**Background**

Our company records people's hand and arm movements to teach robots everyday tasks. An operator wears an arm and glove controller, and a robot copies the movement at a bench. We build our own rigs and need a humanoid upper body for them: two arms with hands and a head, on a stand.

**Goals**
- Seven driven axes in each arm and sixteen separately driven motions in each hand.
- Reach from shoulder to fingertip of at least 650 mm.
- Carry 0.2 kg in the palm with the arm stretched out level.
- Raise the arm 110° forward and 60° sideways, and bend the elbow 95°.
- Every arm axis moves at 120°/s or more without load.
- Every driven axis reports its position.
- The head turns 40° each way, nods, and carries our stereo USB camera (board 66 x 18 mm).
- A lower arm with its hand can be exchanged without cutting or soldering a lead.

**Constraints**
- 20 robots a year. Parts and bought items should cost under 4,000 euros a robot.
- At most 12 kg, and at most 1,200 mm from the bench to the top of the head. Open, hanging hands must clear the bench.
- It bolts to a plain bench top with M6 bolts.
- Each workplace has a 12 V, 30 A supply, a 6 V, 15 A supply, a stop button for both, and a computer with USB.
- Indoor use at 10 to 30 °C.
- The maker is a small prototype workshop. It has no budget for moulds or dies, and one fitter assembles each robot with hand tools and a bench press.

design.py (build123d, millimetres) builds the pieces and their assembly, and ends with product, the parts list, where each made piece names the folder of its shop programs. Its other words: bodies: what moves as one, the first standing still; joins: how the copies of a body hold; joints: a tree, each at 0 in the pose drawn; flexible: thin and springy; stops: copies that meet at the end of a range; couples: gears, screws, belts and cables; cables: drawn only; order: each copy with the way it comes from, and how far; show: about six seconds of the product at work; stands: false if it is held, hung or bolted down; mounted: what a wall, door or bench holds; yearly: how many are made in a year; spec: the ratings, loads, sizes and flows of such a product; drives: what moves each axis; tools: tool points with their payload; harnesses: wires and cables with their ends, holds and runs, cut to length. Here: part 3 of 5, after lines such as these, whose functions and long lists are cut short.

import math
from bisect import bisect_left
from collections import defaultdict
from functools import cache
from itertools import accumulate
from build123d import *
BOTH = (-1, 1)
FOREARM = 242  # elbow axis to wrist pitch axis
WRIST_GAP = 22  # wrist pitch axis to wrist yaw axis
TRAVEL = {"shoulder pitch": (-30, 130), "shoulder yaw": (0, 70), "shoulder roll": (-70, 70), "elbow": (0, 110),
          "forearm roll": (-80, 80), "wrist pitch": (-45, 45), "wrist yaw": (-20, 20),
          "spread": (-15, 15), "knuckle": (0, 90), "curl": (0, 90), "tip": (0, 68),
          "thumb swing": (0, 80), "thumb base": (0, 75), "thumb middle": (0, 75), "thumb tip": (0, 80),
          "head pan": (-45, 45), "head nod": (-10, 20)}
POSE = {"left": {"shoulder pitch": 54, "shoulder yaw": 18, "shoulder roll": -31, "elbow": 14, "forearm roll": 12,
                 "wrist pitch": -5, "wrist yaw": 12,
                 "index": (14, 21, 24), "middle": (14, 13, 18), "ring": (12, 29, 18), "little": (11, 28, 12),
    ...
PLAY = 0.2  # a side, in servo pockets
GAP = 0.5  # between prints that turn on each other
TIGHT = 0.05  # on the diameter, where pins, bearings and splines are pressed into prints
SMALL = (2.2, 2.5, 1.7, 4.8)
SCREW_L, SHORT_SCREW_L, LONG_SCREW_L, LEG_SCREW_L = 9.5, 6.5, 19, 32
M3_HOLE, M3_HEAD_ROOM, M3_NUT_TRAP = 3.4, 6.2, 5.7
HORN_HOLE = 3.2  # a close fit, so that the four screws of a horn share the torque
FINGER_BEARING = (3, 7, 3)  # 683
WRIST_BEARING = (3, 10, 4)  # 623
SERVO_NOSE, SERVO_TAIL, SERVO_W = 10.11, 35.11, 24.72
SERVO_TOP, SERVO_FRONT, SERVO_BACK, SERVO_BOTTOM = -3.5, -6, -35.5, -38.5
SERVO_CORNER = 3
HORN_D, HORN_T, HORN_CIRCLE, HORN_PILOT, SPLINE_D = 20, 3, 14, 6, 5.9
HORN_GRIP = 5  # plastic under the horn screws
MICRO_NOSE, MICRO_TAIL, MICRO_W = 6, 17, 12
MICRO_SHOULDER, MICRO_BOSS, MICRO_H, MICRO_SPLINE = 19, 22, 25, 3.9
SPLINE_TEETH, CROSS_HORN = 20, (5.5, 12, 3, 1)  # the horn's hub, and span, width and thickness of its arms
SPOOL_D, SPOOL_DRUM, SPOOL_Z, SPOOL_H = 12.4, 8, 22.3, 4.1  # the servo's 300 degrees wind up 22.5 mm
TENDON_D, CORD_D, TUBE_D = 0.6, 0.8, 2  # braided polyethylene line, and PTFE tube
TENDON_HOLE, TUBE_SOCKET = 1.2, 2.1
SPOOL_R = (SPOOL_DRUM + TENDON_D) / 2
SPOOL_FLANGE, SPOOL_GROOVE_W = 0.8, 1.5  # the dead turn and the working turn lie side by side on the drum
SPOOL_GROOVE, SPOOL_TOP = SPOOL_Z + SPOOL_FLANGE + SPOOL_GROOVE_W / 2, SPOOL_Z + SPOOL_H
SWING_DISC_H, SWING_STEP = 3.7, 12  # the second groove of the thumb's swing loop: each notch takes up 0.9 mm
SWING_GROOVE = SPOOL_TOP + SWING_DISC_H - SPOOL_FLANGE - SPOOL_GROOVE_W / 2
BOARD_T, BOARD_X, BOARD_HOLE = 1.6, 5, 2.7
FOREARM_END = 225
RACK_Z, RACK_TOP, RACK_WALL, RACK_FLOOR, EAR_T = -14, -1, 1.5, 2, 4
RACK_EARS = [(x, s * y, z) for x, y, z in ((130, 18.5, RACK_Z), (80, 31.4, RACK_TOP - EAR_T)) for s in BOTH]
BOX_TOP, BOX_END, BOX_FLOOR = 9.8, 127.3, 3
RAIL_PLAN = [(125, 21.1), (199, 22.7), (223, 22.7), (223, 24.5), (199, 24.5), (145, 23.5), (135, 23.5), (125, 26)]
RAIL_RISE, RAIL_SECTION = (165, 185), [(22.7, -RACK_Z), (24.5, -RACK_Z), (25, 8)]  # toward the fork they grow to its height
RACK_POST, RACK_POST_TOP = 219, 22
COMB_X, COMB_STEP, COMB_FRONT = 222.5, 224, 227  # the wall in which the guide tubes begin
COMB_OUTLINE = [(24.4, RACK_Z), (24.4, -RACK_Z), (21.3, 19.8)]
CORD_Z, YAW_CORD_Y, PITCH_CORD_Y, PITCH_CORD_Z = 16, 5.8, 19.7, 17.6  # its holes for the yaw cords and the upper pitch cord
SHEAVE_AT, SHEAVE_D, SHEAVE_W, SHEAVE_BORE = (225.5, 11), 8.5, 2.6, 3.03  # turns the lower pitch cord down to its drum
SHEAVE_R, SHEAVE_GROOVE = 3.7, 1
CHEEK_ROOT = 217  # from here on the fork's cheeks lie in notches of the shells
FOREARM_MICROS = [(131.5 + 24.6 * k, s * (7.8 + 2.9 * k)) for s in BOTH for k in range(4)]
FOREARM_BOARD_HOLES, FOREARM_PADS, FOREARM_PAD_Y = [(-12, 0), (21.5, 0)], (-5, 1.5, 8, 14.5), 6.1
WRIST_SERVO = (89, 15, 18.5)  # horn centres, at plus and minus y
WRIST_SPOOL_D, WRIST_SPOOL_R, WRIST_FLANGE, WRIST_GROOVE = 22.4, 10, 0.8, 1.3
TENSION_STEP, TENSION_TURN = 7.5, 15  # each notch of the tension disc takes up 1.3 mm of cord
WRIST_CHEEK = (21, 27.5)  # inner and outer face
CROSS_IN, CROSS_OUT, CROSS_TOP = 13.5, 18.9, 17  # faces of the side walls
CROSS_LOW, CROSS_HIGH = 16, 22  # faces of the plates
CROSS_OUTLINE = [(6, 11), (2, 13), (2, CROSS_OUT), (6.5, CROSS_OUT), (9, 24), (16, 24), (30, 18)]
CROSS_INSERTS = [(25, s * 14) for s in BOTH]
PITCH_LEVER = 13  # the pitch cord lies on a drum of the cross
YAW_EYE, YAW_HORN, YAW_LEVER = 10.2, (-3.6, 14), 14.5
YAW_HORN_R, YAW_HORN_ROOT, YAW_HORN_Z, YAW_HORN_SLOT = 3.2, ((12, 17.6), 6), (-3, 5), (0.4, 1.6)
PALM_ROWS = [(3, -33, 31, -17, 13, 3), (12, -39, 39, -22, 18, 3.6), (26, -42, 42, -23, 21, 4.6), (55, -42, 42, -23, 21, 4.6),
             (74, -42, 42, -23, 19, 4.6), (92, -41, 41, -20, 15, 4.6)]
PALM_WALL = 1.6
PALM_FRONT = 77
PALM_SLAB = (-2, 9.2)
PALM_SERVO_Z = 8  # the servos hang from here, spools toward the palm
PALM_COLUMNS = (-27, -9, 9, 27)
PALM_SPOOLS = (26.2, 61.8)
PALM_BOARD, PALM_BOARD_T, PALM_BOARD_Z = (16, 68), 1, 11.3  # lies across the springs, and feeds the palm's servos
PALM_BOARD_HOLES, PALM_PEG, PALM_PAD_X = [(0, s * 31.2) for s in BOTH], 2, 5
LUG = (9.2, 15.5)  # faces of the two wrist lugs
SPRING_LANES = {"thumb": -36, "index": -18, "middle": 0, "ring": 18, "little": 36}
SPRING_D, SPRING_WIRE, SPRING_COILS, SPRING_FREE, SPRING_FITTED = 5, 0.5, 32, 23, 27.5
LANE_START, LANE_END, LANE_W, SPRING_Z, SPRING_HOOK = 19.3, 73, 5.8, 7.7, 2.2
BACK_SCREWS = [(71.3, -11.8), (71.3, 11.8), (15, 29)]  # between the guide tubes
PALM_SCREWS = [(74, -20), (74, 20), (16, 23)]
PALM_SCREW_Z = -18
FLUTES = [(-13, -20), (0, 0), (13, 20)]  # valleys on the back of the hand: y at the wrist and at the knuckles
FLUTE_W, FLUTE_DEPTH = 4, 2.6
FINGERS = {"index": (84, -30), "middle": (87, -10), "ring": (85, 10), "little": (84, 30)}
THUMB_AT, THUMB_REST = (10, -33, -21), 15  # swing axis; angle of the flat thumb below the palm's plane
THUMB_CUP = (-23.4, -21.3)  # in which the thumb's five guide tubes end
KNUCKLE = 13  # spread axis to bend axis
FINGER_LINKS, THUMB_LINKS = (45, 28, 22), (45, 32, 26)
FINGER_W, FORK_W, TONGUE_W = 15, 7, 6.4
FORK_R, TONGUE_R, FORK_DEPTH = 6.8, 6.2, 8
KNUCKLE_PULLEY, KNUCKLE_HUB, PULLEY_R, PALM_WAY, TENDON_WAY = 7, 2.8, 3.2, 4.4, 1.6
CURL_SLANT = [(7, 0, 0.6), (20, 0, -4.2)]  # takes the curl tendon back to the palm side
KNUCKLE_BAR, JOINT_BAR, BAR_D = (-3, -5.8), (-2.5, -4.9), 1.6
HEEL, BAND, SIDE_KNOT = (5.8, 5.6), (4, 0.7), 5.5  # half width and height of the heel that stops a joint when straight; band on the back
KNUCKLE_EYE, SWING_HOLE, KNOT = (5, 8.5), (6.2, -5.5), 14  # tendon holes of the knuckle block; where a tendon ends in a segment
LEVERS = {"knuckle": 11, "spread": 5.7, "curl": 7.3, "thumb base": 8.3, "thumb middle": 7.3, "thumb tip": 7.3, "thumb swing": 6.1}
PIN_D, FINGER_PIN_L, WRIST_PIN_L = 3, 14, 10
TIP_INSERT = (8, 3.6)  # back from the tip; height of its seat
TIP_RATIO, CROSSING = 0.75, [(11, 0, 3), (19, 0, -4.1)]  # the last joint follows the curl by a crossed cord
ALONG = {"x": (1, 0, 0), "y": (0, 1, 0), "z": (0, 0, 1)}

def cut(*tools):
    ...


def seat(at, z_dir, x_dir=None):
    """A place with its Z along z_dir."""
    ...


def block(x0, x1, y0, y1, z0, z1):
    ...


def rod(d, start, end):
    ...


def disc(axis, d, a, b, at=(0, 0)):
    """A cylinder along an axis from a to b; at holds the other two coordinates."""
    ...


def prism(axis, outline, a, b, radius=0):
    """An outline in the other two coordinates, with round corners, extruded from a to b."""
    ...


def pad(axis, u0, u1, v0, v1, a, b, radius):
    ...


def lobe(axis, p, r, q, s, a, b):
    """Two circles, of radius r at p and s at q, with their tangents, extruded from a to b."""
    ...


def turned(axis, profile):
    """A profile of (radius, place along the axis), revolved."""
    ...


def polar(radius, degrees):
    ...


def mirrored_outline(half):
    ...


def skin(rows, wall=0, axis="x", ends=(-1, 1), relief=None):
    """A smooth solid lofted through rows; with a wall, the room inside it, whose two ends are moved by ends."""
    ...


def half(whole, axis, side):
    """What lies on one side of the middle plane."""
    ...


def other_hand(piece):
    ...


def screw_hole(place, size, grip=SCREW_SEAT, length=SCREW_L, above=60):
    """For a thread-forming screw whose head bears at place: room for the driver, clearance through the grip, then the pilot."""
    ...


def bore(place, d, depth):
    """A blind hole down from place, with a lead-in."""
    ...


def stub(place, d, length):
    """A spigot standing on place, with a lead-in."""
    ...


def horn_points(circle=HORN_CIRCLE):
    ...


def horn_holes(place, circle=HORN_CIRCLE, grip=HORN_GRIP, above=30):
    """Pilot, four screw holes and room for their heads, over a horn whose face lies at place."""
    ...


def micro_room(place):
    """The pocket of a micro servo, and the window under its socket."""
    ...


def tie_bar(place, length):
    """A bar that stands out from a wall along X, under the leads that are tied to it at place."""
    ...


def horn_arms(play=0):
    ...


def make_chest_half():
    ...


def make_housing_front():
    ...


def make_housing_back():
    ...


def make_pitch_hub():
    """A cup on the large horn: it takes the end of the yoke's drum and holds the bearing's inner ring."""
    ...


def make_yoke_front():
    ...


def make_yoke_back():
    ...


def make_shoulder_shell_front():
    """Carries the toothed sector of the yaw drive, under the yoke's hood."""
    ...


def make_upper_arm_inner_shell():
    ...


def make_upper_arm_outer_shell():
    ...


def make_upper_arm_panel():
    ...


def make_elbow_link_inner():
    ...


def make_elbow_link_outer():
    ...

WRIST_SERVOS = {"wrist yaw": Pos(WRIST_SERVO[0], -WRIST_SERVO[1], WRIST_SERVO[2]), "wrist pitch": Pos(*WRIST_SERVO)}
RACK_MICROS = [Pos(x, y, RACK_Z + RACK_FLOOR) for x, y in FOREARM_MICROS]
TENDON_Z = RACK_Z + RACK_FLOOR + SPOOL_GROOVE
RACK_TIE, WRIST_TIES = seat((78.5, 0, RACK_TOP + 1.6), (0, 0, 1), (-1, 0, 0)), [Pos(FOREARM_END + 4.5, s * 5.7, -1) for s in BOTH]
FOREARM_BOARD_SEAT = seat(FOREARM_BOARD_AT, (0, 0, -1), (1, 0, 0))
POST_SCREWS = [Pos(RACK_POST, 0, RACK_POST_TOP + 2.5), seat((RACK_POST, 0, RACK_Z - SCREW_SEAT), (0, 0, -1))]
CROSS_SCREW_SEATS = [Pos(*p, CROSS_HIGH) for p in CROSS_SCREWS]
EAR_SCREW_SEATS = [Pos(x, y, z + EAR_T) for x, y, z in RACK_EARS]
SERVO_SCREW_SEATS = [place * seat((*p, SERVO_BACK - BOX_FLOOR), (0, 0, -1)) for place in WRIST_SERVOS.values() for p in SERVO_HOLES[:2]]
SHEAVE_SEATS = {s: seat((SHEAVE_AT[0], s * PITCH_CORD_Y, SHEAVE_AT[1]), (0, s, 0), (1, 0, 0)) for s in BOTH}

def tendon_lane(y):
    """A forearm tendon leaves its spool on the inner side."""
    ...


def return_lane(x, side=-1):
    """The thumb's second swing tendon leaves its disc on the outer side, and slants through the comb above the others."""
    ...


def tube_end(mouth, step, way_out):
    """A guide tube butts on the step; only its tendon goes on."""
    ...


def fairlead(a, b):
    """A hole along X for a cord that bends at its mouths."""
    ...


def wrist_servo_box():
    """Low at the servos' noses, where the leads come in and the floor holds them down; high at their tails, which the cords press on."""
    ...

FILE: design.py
def fork_cheek(s):
    """Runs back along the comb's end and the last servo at its full width, with a fillet in the fork's corner."""
    inner, outer = WRIST_CHEEK
    with BuildPart() as part:
        add([pad("y", CHEEK_ROOT, COMB_FRONT, RACK_Z, -RACK_Z, s * RAIL_PLAN[1][1], s * outer, 2),
             block(COMB_X, FOREARM, s * inner, s * outer, RACK_Z, -RACK_Z), disc("y", -2 * RACK_Z, s * inner, s * outer, (FOREARM, 0))])
        top = COMB_OUTLINE[-1][1]  # a gusset ties the comb's top to the cheek, over the sheave
        add(prism("x", [(s * (inner - 2), top), (s * (inner + 2), top), (s * outer, -RACK_Z), (s * inner, -RACK_Z), (s * inner, top - 1),
                        (s * (inner - 2), top - 1)], FOREARM_END + PLAY, COMB_FRONT + 2.5))
        add(block(COMB_FRONT, COMB_FRONT + 2, s * (inner - 2), s * inner, RACK_Z, SHEAVE_AT[1])
            - disc("z", 4, RACK_Z, -RACK_Z, (COMB_FRONT + 2, s * (inner - 2))))
        cut(bore(seat((FOREARM, s * inner, 0), (0, -s, 0)), WRIST_BEARING[1] - TIGHT, WRIST_BEARING[2]), disc("y", 8, -30, 30, (FOREARM, 0)))
    return part.part


def rack_rail(s):
    start, end = RAIL_RISE
    with BuildPart() as part:
        add(prism("x", mirrored_outline([(s * v, w) for v, w in RAIL_SECTION]), start, COMB_X))
        cut(prism("y", [(start, BOX_TOP), (end, -RACK_Z), (start, -RACK_Z)], -30, 30),
            *[disc("z", SPOOL_D + 2 * GAP, BOX_TOP, -RACK_Z, p) for p in FOREARM_MICROS[3::4]])
        add(prism("z", [(u, s * v) for u, v in RAIL_PLAN], RACK_Z, BOX_TOP))
        add(prism("z", [(134, s * 13), (199, s * 19), (199, s * 23.5), (134, s * 22)], RACK_TOP - RACK_WALL, RACK_TOP))  # stays the rail
    return part.part


def make_servo_rack():
    """Carries the two wrist servos and eight tendon servos, and ends in the wrist's fork. Its two sides are alike, so it serves both arms."""
    x, _, z = WRIST_SERVO
    rim, slot, room = PLAY + RACK_WALL, (SHEAVE_W + GAP) / 2, SHEAVE_D / 2 + 0.35
    with BuildPart() as part:
        with BuildSketch(Plane.XY.offset(RACK_Z)):
            with Locations(*[(u + (MICRO_TAIL - MICRO_NOSE) / 2, v) for u, v in FOREARM_MICROS]):
                Rectangle(MICRO_NOSE + MICRO_TAIL + 2 * rim, MICRO_W + 2 * rim)
        extrude(amount=RACK_TOP - RACK_Z)
        add([wrist_servo_box(), prism("x", COMB_OUTLINE + [(-v, w) for v, w in COMB_OUTLINE[::-1]], COMB_X, COMB_FRONT)])
        add(pad("z", RACK_POST - 3, COMB_X + 1, -2.6, 2.6, RACK_Z, RACK_POST_TOP, 1))
        for s, place in SHEAVE_SEATS.items():
            add([rack_rail(s), fork_cheek(s), place * disc("z", 6, -6, 0)])
            cut(place * disc("z", 2 * room, -slot, slot), place * block(-room, 0, -room, room, -slot, slot),
                bore(place * Pos(0, 0, WRIST_CHEEK[1] - PITCH_CORD_Y), PIN_D - TIGHT, WRIST_CHEEK[1] - PITCH_CORD_Y + WRIST_PIN_L / 2))
            cut(*[Pos(0, s * v, w) * fairlead(COMB_X, COMB_FRONT) for v, w in ((YAW_CORD_Y, CORD_Z), (PITCH_CORD_Y, PITCH_CORD_Z))])
            cut(*tube_end(*[return_lane(u, s) for u in (COMB_FRONT + 1, COMB_STEP, COMB_X - 1)]))
        cut(*[place * pad("z", -SERVO_NOSE - PLAY, SERVO_TAIL, -SERVO_W / 2 - PLAY, SERVO_W / 2 + PLAY, SERVO_BACK, 0, SERVO_CORNER - 0.5)
              for place in WRIST_SERVOS.values()])
        cut(*[place * disc("z", 7, SERVO_BOTTOM - 1, 0) for place in WRIST_SERVOS.values()],
            *[place * disc("z", SMALL[1], 0, -BOX_FLOOR) for place in SERVO_SCREW_SEATS])
        for lane in [tendon_lane(v) for _, v in FOREARM_MICROS]:
            cut(*tube_end((COMB_FRONT, lane, TENDON_Z), (COMB_STEP, lane, TENDON_Z), (RACK_POST - 5, lane, TENDON_Z)))
        for p in FOREARM_BOARD_HOLES:
            place = FOREARM_BOARD_SEAT * Pos(p)
            add([place * disc("z", 5.5, -7, 0), place * block(-2.5, 2.5, -9.5, 9.5, -2 - RACK_FLOOR, -2)])
            cut(place * disc("z", SMALL[2], -8, 0))
        cut(*[tool for place in RACK_MICROS for tool in micro_room(place)])
        cut(*[place * pad("x", -2.5, 2.5, -1.6, 9, -8, 0, 1) for place in WRIST_TIES], RACK_TIE * block(-3.5, 3, -5, 5, -7, 0))
        add([tie_bar(place, 6) for place in (RACK_TIE, *WRIST_TIES)])
        # the leads dive between the wrist servos, and their own through the floor
        cut(block(x - 4, x + 28, -3, 3, z + SERVO_BACK, BOX_TOP), block(x - 7, x + 28, -3, 3, RACK_TOP, BOX_TOP),
            pad("z", x - 4, x + 6.8, -3, 3, z + SERVO_BOTTOM - 1, RACK_Z, 1))
        add([block(u - 3.5, u + 3.5, math.copysign(14, v), v + math.copysign(3.5, v), w, w + EAR_T) for u, v, w in RACK_EARS[:2]])
        add([prism("z", [(u - 2.5, math.copysign(26, v)), (u + 1, math.copysign(28, v)), (u + 9, math.copysign(28, v)),
                         (u + 2.5, v + math.copysign(2.7, v)), (u - 2.5, v + math.copysign(2.7, v))], w, w + EAR_T) for u, v, w in RACK_EARS[2:]])
        cut(*[place * disc("z", SMALL[1], -EAR_T, 0) for place in EAR_SCREW_SEATS],
            screw_hole(POST_SCREWS[0], SMALL, 2.5), screw_hole(POST_SCREWS[1], SMALL))
    return part.part


def make_sheave():
    middle = SHEAVE_R + (SHEAVE_GROOVE - CORD_D) / 2
    with BuildPart() as part:
        with BuildSketch(Plane.XZ):
            with Locations(((SHEAVE_BORE + SHEAVE_D) / 4, 0)):
                Rectangle((SHEAVE_D - SHEAVE_BORE) / 2, SHEAVE_W)
            SlotCenterPoint((middle + 1, 0), (middle, 0), SHEAVE_GROOVE, mode=Mode.SUBTRACT)
        revolve(axis=Axis.Z)
    return part.part


def face_teeth(turns, more=0):
    z = WRIST_FLANGE + WRIST_GROOVE
    tooth = prism("x", [(-0.42, z), (0.42, z), (0, z + 0.45)], 7 - more, WRIST_SPOOL_R - 0.8 + more)
    return [Rot(0, 0, turn) * tooth for turn in turns]


def knot_pocket():
    return [disc("z", 2.4, 0, HORN_GRIP, (-5.4, 0)), block(-WRIST_SPOOL_D, -5.4, -0.5, 0.5, WRIST_FLANGE, HORN_GRIP)]


def make_wrist_spool():
    """Winds one end of a wrist cord."""
    with BuildPart() as part:
        add([disc("z", WRIST_SPOOL_D, 0, WRIST_FLANGE), disc("z", 2 * WRIST_SPOOL_R - CORD_D, 0, WRIST_FLANGE + WRIST_GROOVE)])
        add(face_teeth([middle + TENSION_STEP * k for middle in (-90, 0, 90) for k in range(-2, 3)]))
        cut(*horn_holes(Pos()), *knot_pocket())
    return part.part


def make_tension_disc():
    """Winds the other end. With the horn screws eased it is turned on, notch by notch, until the cord is taut."""
    rim, drum, low = WRIST_SPOOL_D / 2, WRIST_SPOOL_R - CORD_D / 2, WRIST_FLANGE + WRIST_GROOVE
    hub, a, b = (HORN_PILOT + PLAY) / 2, low + WRIST_FLANGE, HORN_GRIP - WRIST_FLANGE
    with BuildPart() as part:
        add(turned("z", [(hub / 2, low), (rim, low), (rim, a), (drum, a), (drum, b), (rim, b), (rim, HORN_GRIP), (hub / 2, HORN_GRIP)]))
        cut(*face_teeth([TENSION_STEP * k for k in range(-16, 17)], PLAY), *knot_pocket())
        with BuildSketch():
            for turn in range(45, 360, 90):
                with BuildLine(mode=Mode.PRIVATE):
                    arc = CenterArc((0, 0), HORN_CIRCLE / 2, turn - TENSION_TURN, 2 * TENSION_TURN)
                SlotArc(arc, HORN_HOLE)
        extrude(amount=HORN_GRIP, dir=(0, 0, 1), mode=Mode.SUBTRACT)
    return part.part


def wrist_plate(side):
    """The yaw pin, with its bearing on it, is pressed into this blind hole."""
    with BuildPart() as part:
        add(prism("z", mirrored_outline(CROSS_OUTLINE), side * CROSS_LOW, side * CROSS_HIGH, 1.5))
        cut(bore(seat((WRIST_GAP, 0, side * CROSS_LOW), (0, 0, -side)), PIN_D - TIGHT, WRIST_PIN_L / 2))
    return part.part


def make_wrist_cross():
    """Has a drum on each side, so that it serves both arms."""
    drum, cheek = PITCH_LEVER - CORD_D / 2, WRIST_CHEEK[0]
    with BuildPart() as part:
        add(wrist_plate(-1))
        for s in BOTH:
            add(prism("y", [(-7, -5), (3, -CROSS_LOW), (10, -CROSS_LOW), (10, CROSS_TOP), (3, CROSS_TOP), (-7, 5)], s * CROSS_IN,
                      s * CROSS_OUT))
            add([disc("y", 2 * drum + 3.4, s * (CROSS_OUT - 2), s * CROSS_OUT), disc("y", 2 * drum, s * CROSS_OUT, s * (cheek - GAP)),
                 disc("y", 5.2, s * CROSS_IN, s * cheek), block(-7, 5, s * (CROSS_IN - 1.5), s * CROSS_IN, -5, 5),
                 block(-0.6, 3.4, s * (YAW_EYE - 2.3), s * CROSS_IN, -3, 3)])
            cut(Pos(0, s * YAW_EYE, 0) * fairlead(-0.6, 3.4), disc("y", 3.2, s * (CROSS_IN - 1), s * cheek),
                block(-9, 3.3, s * (CROSS_IN + 0.3), s * (CROSS_IN + 3), -M3_NUT_TRAP / 2, M3_NUT_TRAP / 2))
            # both ends of the pitch cord go in here, and are knotted behind the flange
            cut(disc("y", 2, s * CROSS_IN, s * cheek, (drum - 1.4, 0)), block(drum - 1.4, drum + 1, s * CROSS_OUT, s * cheek, -1, 1))
        cut(*[screw_hole(place, SMALL, CROSS_HIGH - CROSS_TOP) for place in CROSS_SCREW_SEATS])
    return part.part


def make_wrist_cap():
    with BuildPart() as part:
        add(wrist_plate(1))
        cut(*[block(0, 10 + PLAY, s * (CROSS_IN - PLAY), s * 30, 0, CROSS_TOP) for s in BOTH])
        cut(*[screw_hole(place, SMALL, CROSS_HIGH - CROSS_TOP) for place in CROSS_SCREW_SEATS],
            *[disc("z", 3, 0, 30, p) for p in CROSS_INSERTS])
    return part.part


# ---------------------------------------------------------------- hand

PALM_MICROS = [[seat((x, y, PALM_SERVO_Z), (0, 0, -1), (way, 0, 0)) for x, way in zip(PALM_SPOOLS, (1, -1))] for y in PALM_COLUMNS]
THUMB_SEAT = seat(THUMB_AT, (-1, 0, 0), (0, *polar(1, 180 + THUMB_REST)))
KNUCKLE_TENDON_Z, CURL_TUBE_Z, CURL_TUBE_END = PALM_SERVO_Z - SPOOL_GROOVE, -12.5, PALM_FRONT - 2.5
THUMB_HOLES = [(THUMB_CUP[0] + u, THUMB_CUP[1] + v) for u, v in (polar(1.75, turn) for turn in (36, -36, 180, -108, 108))]
THUMB_TUBE_END = THUMB_AT[0] + TONGUE_W / 2 - 1.2
PALM_TIE = seat((14.5, -14.7, PALM_SLAB[1] + 1.6), (0, 0, 1), (-1, 0, 0))
PALM_BOARD_SEAT = Pos(sum(PALM_SPOOLS) / 2, 0, PALM_BOARD_Z)
PALM_SCREW_SEATS = [seat((*p, PALM_SCREW_Z - 2.5), (0, 0, -1)) for p in PALM_SCREWS]
BACK_SCREW_SEATS = [seat((*p, PALM_SLAB[1] - 2), (0, 0, -1)) for p in BACK_SCREWS]


def grooved_ring(inside, bottom, groove, top):
    hub, rim, drum = inside / 2, SPOOL_D / 2, SPOOL_DRUM / 2
    low, high = (groove + s * SPOOL_GROOVE_W / 2 for s in BOTH)
    with BuildPart() as part:
        add(turned("z", [(hub, bottom), (rim, bottom), (rim, low), (drum, low), (drum, high), (rim, high), (rim, top), (hub, top)]))
        cut(Rot(0, 0, 45) * block(-rim, -drum - 0.1, -0.5, 0.5, groove, top))  # after one dead turn the tendon comes up here
    return part.part


def make_spool():
    """A ring pressed on the hub of the servo's cross horn, whose four arms drive it. Its tendon is knotted round the centre screw."""
    with BuildPart() as part:
        add(grooved_ring(CROSS_HORN[0] - TIGHT, SPOOL_Z, SPOOL_GROOVE, SPOOL_TOP))
        cut(*horn_arms(0.1))
    return part.part


def swing_teeth(turns, more=0):
    tooth = prism("x", [(-0.42, SPOOL_TOP), (0.42, SPOOL_TOP), (0, SPOOL_TOP + 0.6)], 4.5 - more, SPOOL_D / 2 - 0.2 + 2 * more)
    return [Rot(0, 0, 45 + SWING_STEP * k) * tooth for k in turns]


def make_swing_spool():
    """Winds one end of the thumb's swing loop, whose knot lies in a pocket under the disc."""
    with BuildPart() as part:
        add([make_spool(), *swing_teeth((-9, -8, -7, -6, -1, 0, 1, 6, 7, 8, 9))])
        cut(Rot(0, 0, 45) * pad("z", -SPOOL_D, -SPOOL_DRUM / 2 + 0.3, -1, 1, SPOOL_TOP - CROSS_HORN[3], SPOOL_TOP, 0.9))
    return part.part


def make_swing_disc():
    """Winds the other end. With the centre screw eased it is turned on, notch by notch, until the loop is taut."""
    with BuildPart() as part:
        add(grooved_ring(2 + PLAY, SPOOL_TOP, SWING_GROOVE, SPOOL_TOP + SWING_DISC_H))
        cut(*swing_teeth(range(360 // SWING_STEP), PLAY))
    return part.part


def make_palm_frame():
    low, high = PALM_SLAB
    thumb_x, *thumb = THUMB_AT
    with BuildPart() as part:
        add(prism("x", [(-38, low), (38, low), (38, 5), (34, high), (-34, high), (-38, 5)], 18, PALM_FRONT))
        add(pad("z", 11, 19, -32.5, 32.5, low, high, 3))
        add(pad("x", -26, 26, -LUG[1], LUG[1] - 1, 13, 19, 3))  # root wall
        add(pad("x", -38.5, 38.5, -15, low + 2, PALM_FRONT - 3, PALM_FRONT, 4))  # tendon guide wall
        add(pad("x", -36.2, 36.2, PALM_SCREW_Z, -10, PALM_FRONT - 3, PALM_FRONT, 2))
        add([disc("z", 5, PALM_SCREW_Z, low + 1, p) for p in PALM_SCREWS])
        for s in BOTH:
            add(lobe("z", (0, 0), 8, (8, 0), 11, s * LUG[0], s * LUG[1]))
            cut(bore(seat((0, 0, s * LUG[1]), (0, 0, s)), WRIST_BEARING[1] - TIGHT, WRIST_BEARING[2]),
                disc("z", 7.5, s * LUG[0], s * LUG[1]))
            tip, ((x, y), radius) = (YAW_HORN[0], s * YAW_HORN[1]), YAW_HORN_ROOT
            add(lobe("z", tip, YAW_HORN_R, (x, s * y), radius, *YAW_HORN_Z))
            cut(bore(Pos(*tip, YAW_HORN_Z[1]), PIN_D - TIGHT, 9), block(tip[0] - 5, tip[0] + 2.7, s * 9, s * 20, *YAW_HORN_SLOT))
        cut(pad("x", -20, 20, 0.2 - LUG[0], low - 0.1, 10, 20, 2))  # way for the guide tubes
        cut(block(10, 18.5, -18.3, -11.1, YAW_HORN_Z[1], 20), block(18, 20, -17, -12, high, 20))  # way for the lead
        add(tie_bar(PALM_TIE, 5))
        add(lobe("x", thumb, TONGUE_R - 0.7, (-25, -12), 5, thumb_x - TONGUE_W / 2, thumb_x + TONGUE_W / 2))
        add(block(thumb_x - TONGUE_W / 2, 16, -29, -21, -13, low + 1))
        add(disc("x", 8, thumb_x - 1, thumb_x + TONGUE_W / 2, THUMB_CUP))
        cut(disc("x", PIN_D - TIGHT, 0, 18, thumb), disc("x", 5.6, 0, THUMB_TUBE_END, THUMB_CUP),
            *[disc("x", TENDON_HOLE, 0, 18, p) for p in THUMB_HOLES])
        for (x, y), column in zip(FINGERS.values(), PALM_COLUMNS):
            add([block(PALM_FRONT - 1, x, y - 5.5, y + 5.5, -TONGUE_W / 2, TONGUE_W / 2),
                 disc("z", 11, -TONGUE_W / 2, TONGUE_W / 2, (x, y))])
            mouth, step, way_out = (curl_way(y, CURL_TUBE_END + more) for more in (-2.5, 0, 4))
            add(rod(TUBE_SOCKET + 1.8, mouth, curl_way(y, CURL_TUBE_END + 1)))
            cut(bore(Pos(x, y, TONGUE_W / 2), PIN_D - TIGHT, 10), *tube_end(mouth, step, way_out),
                *[disc("x", TENDON_HOLE, 70, 80, (v, KNUCKLE_TENDON_Z)) for v in knuckle_guides(column)])
        cut(*[tool for pair in PALM_MICROS for place in pair for tool in micro_room(place)])
        for name, y in SPRING_LANES.items():
            cut(block(LANE_START, LANE_END, y - LANE_W / 2, y + LANE_W / 2, SPRING_Z - SPRING_D / 2 - 0.3, 12))
            add(spring_seat(name) * spring_peg())
            if name in FINGERS:
                start, end = Vector(LANE_END, y, SPRING_Z), Vector(PALM_FRONT, FINGERS[name][1], SPRING_Z)
                cut(rod(TENDON_WAY, start - (end - start) / 8, end + (end - start) / 8))
            else:
                add(lobe("x", (y, SPRING_Z), TUBE_SOCKET / 2 + 0.85, (y + 4, 4), 2.5, LANE_START - 4, LANE_START))
                cut(*tube_end(*[(LANE_START + x, y, SPRING_Z) for x in (-4, -1.5, 0)]))
        add([PALM_BOARD_SEAT * tool for p in PALM_BOARD_HOLES
             for tool in (disc("z", 3.4, high - PALM_BOARD_Z, 0, p), stub(Pos(p), PALM_PEG, PALM_BOARD_T - 0.1))])
        cut(*[screw_hole(place, SMALL, 2, SHORT_SCREW_L, 30) for place in BACK_SCREW_SEATS],
            *[screw_hole(place, SMALL, 2.5) for place in PALM_SCREW_SEATS])
    return part.part


def spring_seat(name):
    """A finger's spring is hooked at the rear of its lane, the thumb's at the front."""
    x, way = (LANE_START, 1) if name in FINGERS else (LANE_END, -1)
    return seat((x + SPRING_HOOK * way, SPRING_LANES[name], SPRING_Z), (way, 0, 0), (0, 0, 1))


def spring_peg():
    """A notched fin at the end of the lane. The eye of the spring's hook drops over its nose, and is drawn down into the notch."""
    fin = disc("z", SPRING_D - 2 * SPRING_WIRE - 0.1, -SPRING_HOOK - 0.1, 3.2) & block(-2, 2, -1, 1, -3, 4)
    return fin + block(-SPRING_D / 2 - 0.5, 0, -1, 1, -SPRING_HOOK - 0.1, 0) - lobe("y", (0, 0.15), 0.55, (2.5, -0.8), 0.6, -2, 2)


def curl_way(y, x):
    """A finger's guide tube runs between two servo columns, then slants through the guide wall to the finger at y."""
    lane = math.copysign(18 if abs(y) > 20 else 1.3, y)
    return x, lane + (y - lane) * max(x - 64, 0) / (PALM_FRONT - 64), CURL_TUBE_Z


def knuckle_guides(column):
    """Where the rear and the front servo's tendons pass the guide wall: outside and inside of their column."""
    return column + math.copysign(SPOOL_R + 1.2, column), column - math.copysign(SPOOL_R - 2, column)


def fluted(p):
    """Sinks the valleys between the four rays on the back of the hand."""
    along = p.X / PALM_ROWS[-1][0]
    dip = sum(math.exp(-((p.Y - a - (b - a) * along) / FLUTE_W) ** 2) for a, b in FLUTES)
    return p - Vector(0, 0, FLUTE_DEPTH * min(2.5 * along, 1) * dip * (p.Z > 0))


@cache
def hand_shell():
    bosses = [disc("z", 5.5, PALM_SLAB[1], 30, p) for p in BACK_SCREWS] + [disc("z", 7, -30, PALM_SCREW_Z, p) for p in PALM_SCREWS]
    bosses += [disc("z", 6, -30, PALM_SERVO_Z - MICRO_SHOULDER, (sum(PALM_SPOOLS) / 2, y)) for y in PALM_COLUMNS]  # keep the servos in
    bosses += [PALM_BOARD_SEAT * disc("z", 3.8, PALM_BOARD_T, 20, p) for p in PALM_BOARD_HOLES]  # keep the board on its pegs
    with BuildPart() as part:
        add(skin(PALM_ROWS, relief=fluted))
        cut(skin(PALM_ROWS, PALM_WALL, relief=fluted).cut(*bosses))
        cut(*[screw_hole(place, SMALL, 2, SHORT_SCREW_L, 1) for place in BACK_SCREW_SEATS],
            *[screw_hole(place, SMALL, 2.5) for place in PALM_SCREW_SEATS])
    return part.part


def make_hand_back():
    with BuildPart() as part:
        add(half(hand_shell(), "z", 1))
        cut(pad("z", -10, 20, -23, 23, -1, 30, 3),
            disc("x", TUBE_SOCKET + 2.2, LANE_START - 4.3, LANE_START + 3, (SPRING_LANES["thumb"], SPRING_Z)))
        cut(*[disc("z", 19, -1, 30, (x + KNUCKLE - 1, y)) for x, y in FINGERS.values()], block(PALM_FRONT, 100, -50, 50, -1, 8.5))
    return part.part


def make_palm_cover():
    with BuildPart() as part:
        add(half(hand_shell(), "z", -1))
        cut(block(PALM_FRONT + 1, 100, -50, 50, -30, 1), pad("z", -10, 14.5, -50, 19, -30, 1, 3), block(-10, 10, 0, 26, -30, 1),
            pad("y", -10, 19.5, -40, -8, -50, -22, 3))
    return part.part


def bearing_seats(axis):
    """For the two ball bearings of a finger fork: pressed on their pin, they are kept in by the lips between them."""
    ways = [Vector(ALONG[axis]) * s for s in BOTH]
    return [disc(axis, 5.4, -10, 10), *[bore(seat(way * FINGER_W / 2, way), FINGER_BEARING[1] - TIGHT, FINGER_BEARING[2]) for way in ways]]


def tendon_groove(x, outline, hub, bar):
    """The slit in a tongue whose pin stands at x, less its hub and its bar; and the pin's hole."""
    keep = [disc("y", 2 * hub - TENDON_D, -2, 2), disc("y", BAR_D, -2, 2, bar)]
    return [Pos(x, 0, 0) * outline.cut(*keep), bore(seat((x, TONGUE_W / 2, 0), (0, 1, 0)), PIN_D - TIGHT, 10)]


def make_knuckle_block():
    edge, (x, z), slit = FINGER_W / 2, KNUCKLE_EYE, (-TENDON_WAY / 2, TENDON_WAY / 2)
    rim = KNUCKLE_PULLEY + 0.4
    under = prism("y", [(-7.1, -11), (9, -11), polar(10, 32), (0, 0), (-3.6, 1.2), (-5.8, -3.6), (-7.1, -6.4)], *slit) + disc("y", 8, *slit)
    over = block(-6, 8, *slit, 3, 9) - disc("y", 2 * KNUCKLE_PULLEY - TENDON_D, -2, 2)
    with BuildPart() as part:
        Cylinder(LEVERS["thumb swing"] - TENDON_D / 2, FINGER_W)
        fillet(part.edges().filter_by(GeomType.CIRCLE), 0.8)
        with BuildSketch(Plane.XZ):
            Polygon(*mirrored_outline([(0, -edge), (5.5, -edge), (KNUCKLE, -6.5)]), align=None)
            with Locations((KNUCKLE, 0.5)):
                Circle(rim - 0.3)
        extrude(amount=TONGUE_W / 2, both=True)
        add([pad("x", -2.2, 2.2, s * (edge - 2), s * (z + 2), x - 0.9, x + 0.8, 1.5) for s in BOTH])
        add(pad("z", 0, KNUCKLE - FORK_R - GAP, 0.3 - HEEL[0], HEEL[0] - 0.3, FORK_W / 2, edge - 1, 0.5))  # meets the phalanx's heel
        cut(*[disc("x", TENDON_WAY, 0, x + 1, (0, s * z)) for s in BOTH], disc("y", TENDON_HOLE, -5, 5, SWING_HOLE))
        cut(disc("z", 12, -FORK_W / 2, FORK_W / 2), *bearing_seats("z"), Pos(KNUCKLE, 0, 0) * over,
            *tendon_groove(KNUCKLE, under, KNUCKLE_HUB, KNUCKLE_BAR))
    return part.part


def finger_blank(end, radius):
    with BuildPart() as part:
        add(lobe("y", (0, 0), FORK_R, (end, 0), radius, -FINGER_W / 2, FINGER_W / 2))
        fillet(part.edges().filter_by(Axis.Y, reverse=True), 2.2)
        add(pad("y", -FORK_R - GAP, 0, 0.5, HEEL[1], -HEEL[0], HEEL[0], 0.6))
        cut(block(-10, FORK_DEPTH, -FORK_W / 2, FORK_W / 2, -10, 10), *bearing_seats("y"))
    return part.part


def phalanx(length, first=False, crossed_cord=False):
    """A fork with two bearings at the root, a grooved tongue at the far end, and a tendon way along back and palm side."""
    shoulder, way = length - FORK_R - GAP, TENDON_WAY / 2
    band, rise = BAND
    with BuildPart() as part:
        add([finger_blank(length, TONGUE_R), pad("x", 0.2 - FINGER_W / 2, FINGER_W / 2 - 0.2, 0, TONGUE_R + rise, shoulder - band, shoulder, 2.2)])
        cut(*[block(shoulder, length + 10, s * TONGUE_W / 2, s * 10, -10, 10) for s in BOTH],
            *tendon_groove(length, block(-6.7, 8, -way, way, -8, 8), PULLEY_R, JOINT_BAR))
        for s, z in ((1, PULLEY_R), (-1, PALM_WAY)):
            cut(block(0, length - 5, -way, way, s * (z - way), s * (z + way)),
                block(0 if first and s > 0 else FORK_DEPTH + 5, shoulder - band, -1.3, 1.3, s * (z - way), s * 10))
        if first:
            cut(*[disc("z", TENDON_WAY, -10, 10, (FORK_DEPTH + 3, s * SIDE_KNOT)) for s in BOTH])  # the knuckle tendons are knotted here
            cut(rod(TENDON_WAY - 0.1, *CURL_SLANT))
        if crossed_cord:
            cut(rod(TENDON_WAY - 0.1, *CROSSING))
    return part.part


def fingertip(length):
    back, height = TIP_INSERT
    with BuildPart() as part:
        add(finger_blank(length - 5, 5))
        cut(disc("z", 3, -10, 10, (length - back, 0)), disc("z", 5.5, height, 10, (length - back, 0)))
        cut(*[block(0, length - back, -TENDON_WAY / 2, TENDON_WAY / 2, s * height, s * 10) for s in BOTH])
    return part.part


def make_proximal_phalanx():
    return phalanx(FINGER_LINKS[0], first=True)


def make_middle_phalanx():
    return phalanx(FINGER_LINKS[1], crossed_cord=True)


def make_finger_tip():
    return fingertip(FINGER_LINKS[2])


def make_thumb_phalanx():
    return phalanx(THUMB_LINKS[1])


def make_thumb_tip():
    return fingertip(THUMB_LINKS[2])


# ---------------------------------------------------------------- right-hand pieces

def make_right_chest_half():
    return other_hand(make_chest_half())


def make_right_housing_front():
    return other_hand(make_housing_front())


def make_right_housing_back():
    return other_hand(make_housing_back())


def make_right_pitch_hub():
    return other_hand(make_pitch_hub())


def make_right_yoke_front():
    return other_hand(make_yoke_front())


def make_right_yoke_back():
    return other_hand(make_yoke_back())


def make_right_shoulder_shell_front():
    return other_hand(make_shoulder_shell_front())


def make_right_upper_arm_inner_shell():
    return other_hand(make_upper_arm_inner_shell())


def make_right_upper_arm_outer_shell():
    return other_hand(make_upper_arm_outer_shell())


def make_right_upper_arm_panel():
    return other_hand(make_upper_arm_panel())


def make_right_elbow_link_inner():
    return other_hand(make_elbow_link_inner())


def make_right_elbow_link_outer():
    return other_hand(make_elbow_link_outer())


def make_right_palm_frame():
    return other_hand(make_palm_frame())


def make_right_hand_back():
    return other_hand(make_hand_back())


def make_right_palm_cover():
    return other_hand(make_palm_cover())


# ---------------------------------------------------------------- putting it together

PLACES, BODIES = defaultdict(list), {"frame": []}
JOINS, JOINTS, STOPS, COUPLES, DRIVES, TOOLS, CORDS, HARNESSES, ORDER = ([] for _ in range(9))

# Servo ratings at the spline: lasting and stall torque in N m, degrees a second. Those of the large and micro servos are estimates.
LARGE_SERVO, MEDIUM_SERVO, HEAD_SERVO, MICRO_SERVO = (2.8, 8.3, 360), (1.57, 4.9, 450), (1, 2.9, 270), (0.075, 0.23, 600)

GEAR_EFFICIENCY, BARE_EFFICIENCY, TUBE_EFFICIENCY = 0.92, 0.8, 0.65  # what friction leaves: printed teeth, a bare cord, a cord in its tube


class Link:
    """A body and its frame. The frame is always that of a left limb; a right limb is its mirror image across x = 0."""

    def __init__(self, body, frame, side="left"):
        self.body, self.frame, self.side = body, frame, side
        self.flip = -1 if side == "right" else 1
        BODIES.setdefault(body, [])

    def at(self, place):
        return Link(self.body, self.frame * place, self.side)

    def point(self, *p):
        x, y, z = (self.frame * Pos(*p)).position
        return [self.flip * x, y, z]

    def way(self, *v):
        return [b - a for a, b in zip(self.point(0, 0, 0), self.point(*v))]

    def put(self, piece, place=Pos()):
        """Adds a copy of the piece to this body, and gives the copy's name."""
        there = self.at(place)
        PLACES[piece].append(seat(there.point(0, 0, 0), there.way(0, 0, 1), there.way(1, 0, 0)))
        BODIES[self.body].append(f"{piece}-{len(PLACES[piece])}")
        return BODIES[self.body][-1]

    def put_handed(self, piece):
        return self.put(f"{self.side.capitalize()} {piece}")

    def hinge(self, name, place, axis, angle=0, travel=None):
        """The next link: it turns about an axis of place, and stands at angle."""
        there = self.at(place)
        JOINTS.append({"name": name, "type": "hinge", "on": self.body, "moves": name + " link", "at": there.point(0, 0, 0),
                       "axis": [self.flip * v for v in there.way(*axis)], **({"range": [end - angle for end in travel]} if travel else {})})
        return Link(name + " link", there.frame * Location((0, 0, 0), axis, angle), self.side)

    def axis(self, name, place, axis):
        return self.hinge(f"{self.side} {name}", place, axis, POSE[self.side][name], TRAVEL[name])

    def step(self, copies, way, travel=40):
        return {"put": [copies] if isinstance(copies, str) else list(copies), "from": self.way(*way), "travel": travel}

    def points(self, *points):
        return [self.point(*p) for p in points]

    def through(self, *points):
        return [(self.body, p) for p in self.points(*points)]

    def copies(self, piece):
        return [copy for copy in BODIES[self.body] if copy.rpartition("-")[0] in (piece, f"{self.side.capitalize()} {piece}")]

    def find(self, piece):
        return self.copies(piece)[0]


def group(name, first, *steps):
    """What is built aside, starting from the copies in first."""
    ORDER.append({"group": name, "steps": [{"put": [first] if isinstance(first, str) else list(first)}, *steps]})
    return "@" + name


def drive(joint, servo, rating, ratio=1, efficiency=1, **more):
    rated, peak, speed = rating
    DRIVES.append({"joint": joint, "by": list(servo), "rated": round(rated * ratio * efficiency, 3),
                   "peak": round(peak * ratio * efficiency, 3),
                   "speed": round(speed / ratio), "brake": False, **more})


def bearing(kind, there, outer, inner):
    """A ball bearing standing at there. outer and inner: a link, and the copy that the ring is fast to, or None if it is shut in."""
    rings = [Link(link.body, there.frame, there.side).put(f"{kind} bearing {name} ring")
             for name, (link, _) in (("outer", outer), ("inner", inner))]
    fits = "press", "glue" if kind in ("Hinge", "Neck") else "press"
    JOINS.extend([one, copy, fit] for one, (_, copy), fit in zip(rings, (outer, inner), fits) if copy)
    return rings


def servo(there, horn, kind="Arm servo"):
    """The case at there, and the horn at the same place on the link that it turns."""
    return [there.put(f"{kind} case"), horn.put(f"{kind} horn")]


def angle_sensor(there, holder, shaft, driver):
    """The can at there, glued into its holder, and the shaft, pressed into the copy that turns it."""
    unit = [there.put("Angle sensor can"), shaft.put("Angle sensor shaft")]
    JOINS.extend([[unit[0], holder, "glue"], [unit[1], driver, "press"]])
    return unit


def horn_screws(horn, circle=HORN_CIRCLE, piece="Horn screw", grip=HORN_GRIP, travel=60):
    return screws(horn, piece, [Pos(*p, grip) for p in horn_points(circle)], travel)


def screws(link, piece, places, travel=60):
    return link.at(places[0]).step([link.put(piece, place) for place in places], (0, 0, 1), travel)


def screwed_board(there, piece, holes):
    return [there.step(there.put(piece), (0, 0, 1), 15), screws(there, "Short screw", [Pos(*p, BOARD_T) for p in holes])]


def cord(d, finish, points):
    """A tendon or guide tube through points on several bodies."""
    ways = [(Vector(points[min(k + 1, len(points) - 1)][1]) - Vector(points[max(k - 1, 0)][1])).normalized() for k in range(len(points))]
    CORDS.append({"d": d, "finish": finish, "through": [[body, p, list(way)] for (body, p), way in zip(points, ways)]})


def tendon(points, d=TENDON_D):
    cord(d, "#d9b8a8 plastic", points)


def guide_tube(points):
    cord(TUBE_D, "white plastic", points)


def winch(there, joint, lever, efficiency, loop=False, **more):
    """A micro servo whose spool pulls the tendon of a joint at that lever; a loop has a disc for its second end.
    Gives the group, and the tendon's end under the centre screw."""
    spool = there.hinge(joint + " spool", Pos(0, 0, MICRO_BOSS), (0, 0, 1)).at(Pos(0, 0, -MICRO_BOSS))
    unit = [there.put("Micro servo case"), spool.put("Micro servo spline")]
    wheel, horn = spool.put("Swing spool" if loop else "Tendon spool"), spool.put("Cross horn")
    JOINS.append([wheel, horn, "press"])
    wheels = [group(joint + " spool and horn", wheel, spool.step(horn, (0, 0, 1), 10))] + ([spool.put("Swing disc")] if loop else [])
    COUPLES.append({"follows": joint + " spool", "drive": joint, "ratio": round(lever / SPOOL_R, 2), "cable": True})
    drive(joint, unit, MICRO_SERVO, lever / SPOOL_R, efficiency, **more)
    top = (0, 0, SPOOL_TOP + SWING_DISC_H * loop)
    whole = group(joint + " winch", unit, *[spool.step(wheel, (0, 0, 1), 10) for wheel in wheels],
                  screws(spool, "Swing screw" if loop else "Tendon screw", [Pos(top)], 10))
    return whole, spool.through(top)


def digit(root, carrier, name, joints, pieces, lengths, first=0):
    """A knuckle block and three segments on a tongue of the palm. joints: name, axis, angle and travel of each.
    From the piece first on, it is built aside. Gives the links, the steps for the pieces before that, and those for the rest."""
    links, copies, parts, pins = [root], [carrier], [], []
    for (joint, axis, angle, travel), piece, x in zip(joints, ("Knuckle block", *pieces), (0, KNUCKLE, *lengths)):
        parent = links[-1]
        link = parent.hinge(f"{root.side} {joint}", Pos(x, 0, 0), axis, angle, travel)
        copy, way = link.put(piece), Vector([abs(v) for v in axis])
        pin = parent.put("Finger pin", Pos(x, 0, 0) * seat(way * (-FINGER_PIN_L / 2), way))
        JOINS.append([pin, copies[-1], "press"])
        if piece != "Knuckle block":
            STOPS.append({"joint": f"{root.side} {joint}", "at": -angle, "between": [copy, copies[-1]]})
        seats = [link.at(seat(way * s * (FINGER_W / 2 - FINGER_BEARING[2]), way * s)) for s in BOTH]
        # the pin goes through the empty near seat into tongue and far bearing; the near bearing follows, onto the pin
        far, near = [there.step(bearing("Finger", there, (link, copy), (parent, pin)), (0, 0, 1), 8) for there in seats]
        parts.append(group(link.body, copy, far))
        pins.append([link.step(pin, way, 18), near])
        links.append(link)
        copies.append(copy)
    anchor = links[-1].at(Pos(lengths[-1] - TIP_INSERT[0], 0, TIP_INSERT[1]))
    insert = anchor.put("Brass insert")
    JOINS.append([insert, copies[-1], "press"])
    pinned = lambda ks: [step for k in ks for step in (links[k + 1].step(parts[k], (1, 0, 0), 20), *pins[k])]
    parts[first] = group(f"{root.side} {name}", parts[first], *pinned(range(first + 1, len(parts))), anchor.step(insert, (0, 0, 1), 10),
                         screws(anchor, "Tendon screw", [Pos()], 10))
    return links[1:], pinned(range(first)), pinned([first])


def over_pulley(link, x, radius, *turns):
    return link.through(*[(x + u, 0, v) for u, v in (polar(radius, turn) for turn in turns)])


def extensor(links, lengths, angles):
    """The way of the spring's cord from the knuckle block along the back of a digit."""
    points = links[0].through((KNUCKLE_EYE[0], 0, KNUCKLE_EYE[1]))
    points += over_pulley(links[0], KNUCKLE, KNUCKLE_PULLEY, 85, 82 - angles[0] / 2, 80 - angles[0])
    points += links[1].through((lengths[0] - 12, 0, PULLEY_R))
    for link, length, angle in zip(links[1:3], lengths, angles[1:]):
        points += link.through((length - TONGUE_R, 0, PULLEY_R)) + over_pulley(link, length, PULLEY_R + 0.2, 90 - angle / 2)
    z = TIP_INSERT[1] + TENDON_D / 2
    return points + links[3].through((FORK_DEPTH - 1, 0, z), (lengths[2] - TIP_INSERT[0] - 2, 0, z))


def flexor(links, lengths, first, last, outside=True):
    """The way of a tendon along the palm side from segment first to its end in segment last."""
    points, (x, z) = [], JOINT_BAR
    for k in range(first, last):
        beside = (BAR_D + TENDON_D) / (-2 if outside and k == last - 1 else 2)
        points += links[k].through((lengths[k - 1] - 7, 0, -PALM_WAY), (lengths[k - 1] + x, 0, z + beside))
        points += links[k + 1].through((FORK_DEPTH, 0, -PALM_WAY))
    return points + links[last].through((lengths[2] - TIP_INSERT[0] - 2 if last == 3 else KNOT, 0, -PALM_WAY))


def hand(forearm, cross, palm, frame):
    """Palm servos, springs, fingers and thumb with all their tendons. Gives the hand's steps and the forearm's eight winches."""
    side, pose = palm.side, POSE[palm.side]
    steps, digits, winches = [], [], []
    lower_eye = (KNUCKLE_EYE[0], 0, -KNUCKLE_EYE[1])

    def forearm_winch(k, joint, lever, loop=False):
        unit, end = winch(forearm.at(RACK_MICROS[k]), f"{side} {joint}", lever, TUBE_EFFICIENCY, loop)
        winches.append(unit)
        x, y = FOREARM_MICROS[k]
        return end + forearm.through((x + 1, tendon_lane(y), TENDON_Z), (x + 8, tendon_lane(y), TENDON_Z))

    def across_wrist(k, lane, comb=None):
        """The guide tube of winch k: from the comb through the middle of the wrist, and on along lane."""
        y = tendon_lane(FOREARM_MICROS[k][1])
        comb = comb or [(COMB_STEP, y, TENDON_Z), (COMB_FRONT + 2, y, TENDON_Z - 0.3), (1, 0.42 * y, 1.5 + 2 * (k % 2))]
        way = forearm.through(*comb[:2]) + cross.through(comb[2]) + palm.through(*lane)
        guide_tube(way)
        return way

    def return_spring(name):
        """Hooks it over its fin, and gives its free end."""
        there = palm.at(spring_seat(name))
        spring = there.put("Return spring", Rot(0, 0, 90))
        JOINS.append([spring, frame, "linked"])
        steps.append({"put": [spring], "path": [there.way(0, 0, 4), palm.way(0, 0, 20)]})
        return there.through((0, 0, SPRING_FITTED))

    for k, (name, (x, y)) in enumerate(FINGERS.items()):
        spread, knuckle, curl = pose[name]
        angles = (knuckle, curl, TIP_RATIO * curl)
        joints = [(f"{name} {joint}", axis, angle, TRAVEL[joint])
                  for joint, axis, angle in zip(("spread", "knuckle", "curl", "tip"), ((0, 0, 1), *[(0, 1, 0)] * 3), (spread, *angles))]
        links, _, fitting = digit(palm.at(Pos(x, y, 0)), frame, name + " finger", joints, ("Proximal phalanx", "Middle phalanx", "Finger tip"),
                                  FINGER_LINKS)
        digits += fitting
        COUPLES.append({"follows": f"{side} {name} tip", "drive": f"{side} {name} curl", "ratio": TIP_RATIO, "cable": True})
        tendon(extensor(links, FINGER_LINKS, angles)[4:7] + links[2].through(*CROSSING) + flexor(links, FINGER_LINKS, 2, 3, outside=False))
        # Both servos of a column pull to bend the knuckle, and against each other to spread it. A free finger spreads only with what
        # the spring lets them pull, 0.012 to 0.027 N m; the spread's full torque comes when the finger presses on something.
        column, pair = PALM_COLUMNS[k], (f"{side} {name} knuckle", f"{side} {name} spread")
        for j, (place, guide) in enumerate(zip(PALM_MICROS[k], knuckle_guides(column))):
            edge = math.copysign(1, guide - column)
            unit, end = winch(palm.at(place), pair[j], LEVERS[pair[j].split()[-1]], BARE_EFFICIENCY, **{"with": pair[1 - j]})
            steps.append(palm.step(unit, (0, 0, -1)))
            way = [(PALM_SPOOLS[j] + 1, column + edge * SPOOL_R), (PALM_FRONT - 6, guide), (PALM_FRONT - 1, guide),
                   (PALM_FRONT + 0.5, guide)]
            way, knot = palm.through(*[(*p, KNUCKLE_TENDON_Z) for p in way]), links[1].through((FORK_DEPTH + 3, edge * SIDE_KNOT, -FORK_R))
            tendon([*end, *way, (links[0].body, list((Vector(way[-1][1]) + Vector(knot[0][1])) / 2)), *knot])
        lane = curl_way(y, 0)[1]
        tube = across_wrist(4 + k, [(0, 3 * k - 3, -3), (19, lane, -6), (56, lane, -9), curl_way(y, LANE_END - 3),
                                    curl_way(y, CURL_TUBE_END)])
        tendon(forearm_winch(4 + k, f"{name} curl", LEVERS["curl"]) + tube + palm.through(curl_way(y, PALM_FRONT))
               + links[0].through(lower_eye, (7, 0, -6.5)) + over_pulley(links[0], KNUCKLE, KNUCKLE_HUB, 155, 110, 70 - knuckle)
               + links[1].through(*CURL_SLANT) + flexor(links, FINGER_LINKS, 1, 2))
        way = palm.through((LANE_END - 2, SPRING_LANES[name], SPRING_Z), (LANE_END, SPRING_LANES[name], SPRING_Z),
                           (PALM_FRONT, y, SPRING_Z), (PALM_FRONT + 1.5, y, SPRING_Z + 0.2))
        tendon(return_spring(name) + way + extensor(links, FINGER_LINKS, angles))

    names = ("thumb swing", "thumb base", "thumb middle", "thumb tip")
    joints = [(joint, axis, angle, TRAVEL[joint]) for joint, axis, angle in zip(names, ((0, 0, -1), *[(0, 1, 0)] * 3), pose["thumb"])]
    links, thumb_block, fitting = digit(palm.at(THUMB_SEAT), frame, "thumb", joints, ("Proximal phalanx", "Thumb phalanx", "Thumb tip"),
                                        THUMB_LINKS, first=1)
    to_cup = [[(-9, -5 - 1.5 * k, -4), (2, y - 1, z + 7), (7, y, z + 0.5), (THUMB_TUBE_END, y, z)] for k, (y, z) in enumerate(THUMB_HOLES)]
    out = palm.through(*[(THUMB_TUBE_END + 1.6, *p) for p in THUMB_HOLES])
    cheek = lambda z, *turns: palm.at(THUMB_SEAT).through(*[(*polar(LEVERS["thumb swing"], turn), z) for turn in turns])
    for k, joint in enumerate(names[1:]):
        inside_bar = [(KNUCKLE + KNUCKLE_BAR[0] + u, 0, KNUCKLE_BAR[1] + 0.9) for u in (-0.9, 0.9)] if k else []
        tendon(forearm_winch(k, joint, LEVERS[joint]) + across_wrist(k, to_cup[k]) + [out[k]] + cheek(-FINGER_W / 2 - 0.3, 205)
               + links[0].through(lower_eye, *inside_bar) + links[1].through((FORK_DEPTH, 0, -PALM_WAY)) + flexor(links, THUMB_LINKS, 1, k + 1))
    # the swing tendon is a loop: it leaves the spool on one side and the disc on the other, and lies round a cheek of the knuckle block
    (end, *start), spool = forearm_winch(3, names[0], LEVERS[names[0]], loop=True), forearm.at(RACK_MICROS[3])
    knots = links[0].through(*[(SWING_HOLE[0], s * TONGUE_W / 2, SWING_HOLE[1]) for s in BOTH])
    wound = lambda z, *turns: spool.through(*[(*polar(SPOOL_R, turn), z) for turn in turns])
    tendon(wound(SPOOL_GROOVE, 225, 190, 155, 120) + start + across_wrist(3, to_cup[3]) + [out[3], *cheek(SWING_HOLE[1], 240), knots[0]])
    tendon([end] + wound(SWING_GROOVE, 225, 265, 300) + forearm.through(return_lane(COMB_X))
           + across_wrist(3, to_cup[4], [return_lane(COMB_STEP), return_lane(COMB_FRONT + 2), (1, -3.9, 5.3)])
           + [out[4], *cheek(SWING_HOLE[1], *range(145, 40 - pose["thumb"][0], -35)), knots[1]])
    y = SPRING_LANES["thumb"]
    tube = palm.through((LANE_START - 1.5, y, SPRING_Z), (14, y + 0.5, 7.2), (8, y + 2, 0), (2.5, y + 2, -10), (1.3, y + 3, -17))
    tube += links[0].through((KNUCKLE_EYE[0] - 0.9, 0, KNUCKLE_EYE[1]))
    guide_tube(tube)
    tendon(return_spring("thumb") + tube[:-1] + extensor(links, THUMB_LINKS, pose["thumb"][1:]))
    back, cover = palm.put_handed("hand back"), palm.put_handed("palm cover")
    # the thumb's block is pinned while an anvil reaches along the open palm; the cover is then hooked in under its tendon eye
    steps += [*thumb_block, *digits, palm.step(palm.put("Palm board", PALM_BOARD_SEAT), (0, 0, 1), 15), palm.step(back, (0, 0, 1)),
              screws(palm, "Short screw", BACK_SCREW_SEATS, 30),
              {"put": [cover], "path": [palm.way(4, 0, -3), palm.way(0, 0, -45)]}, screws(palm, "Small screw", PALM_SCREW_SEATS, 15), *fitting]
    return steps, winches
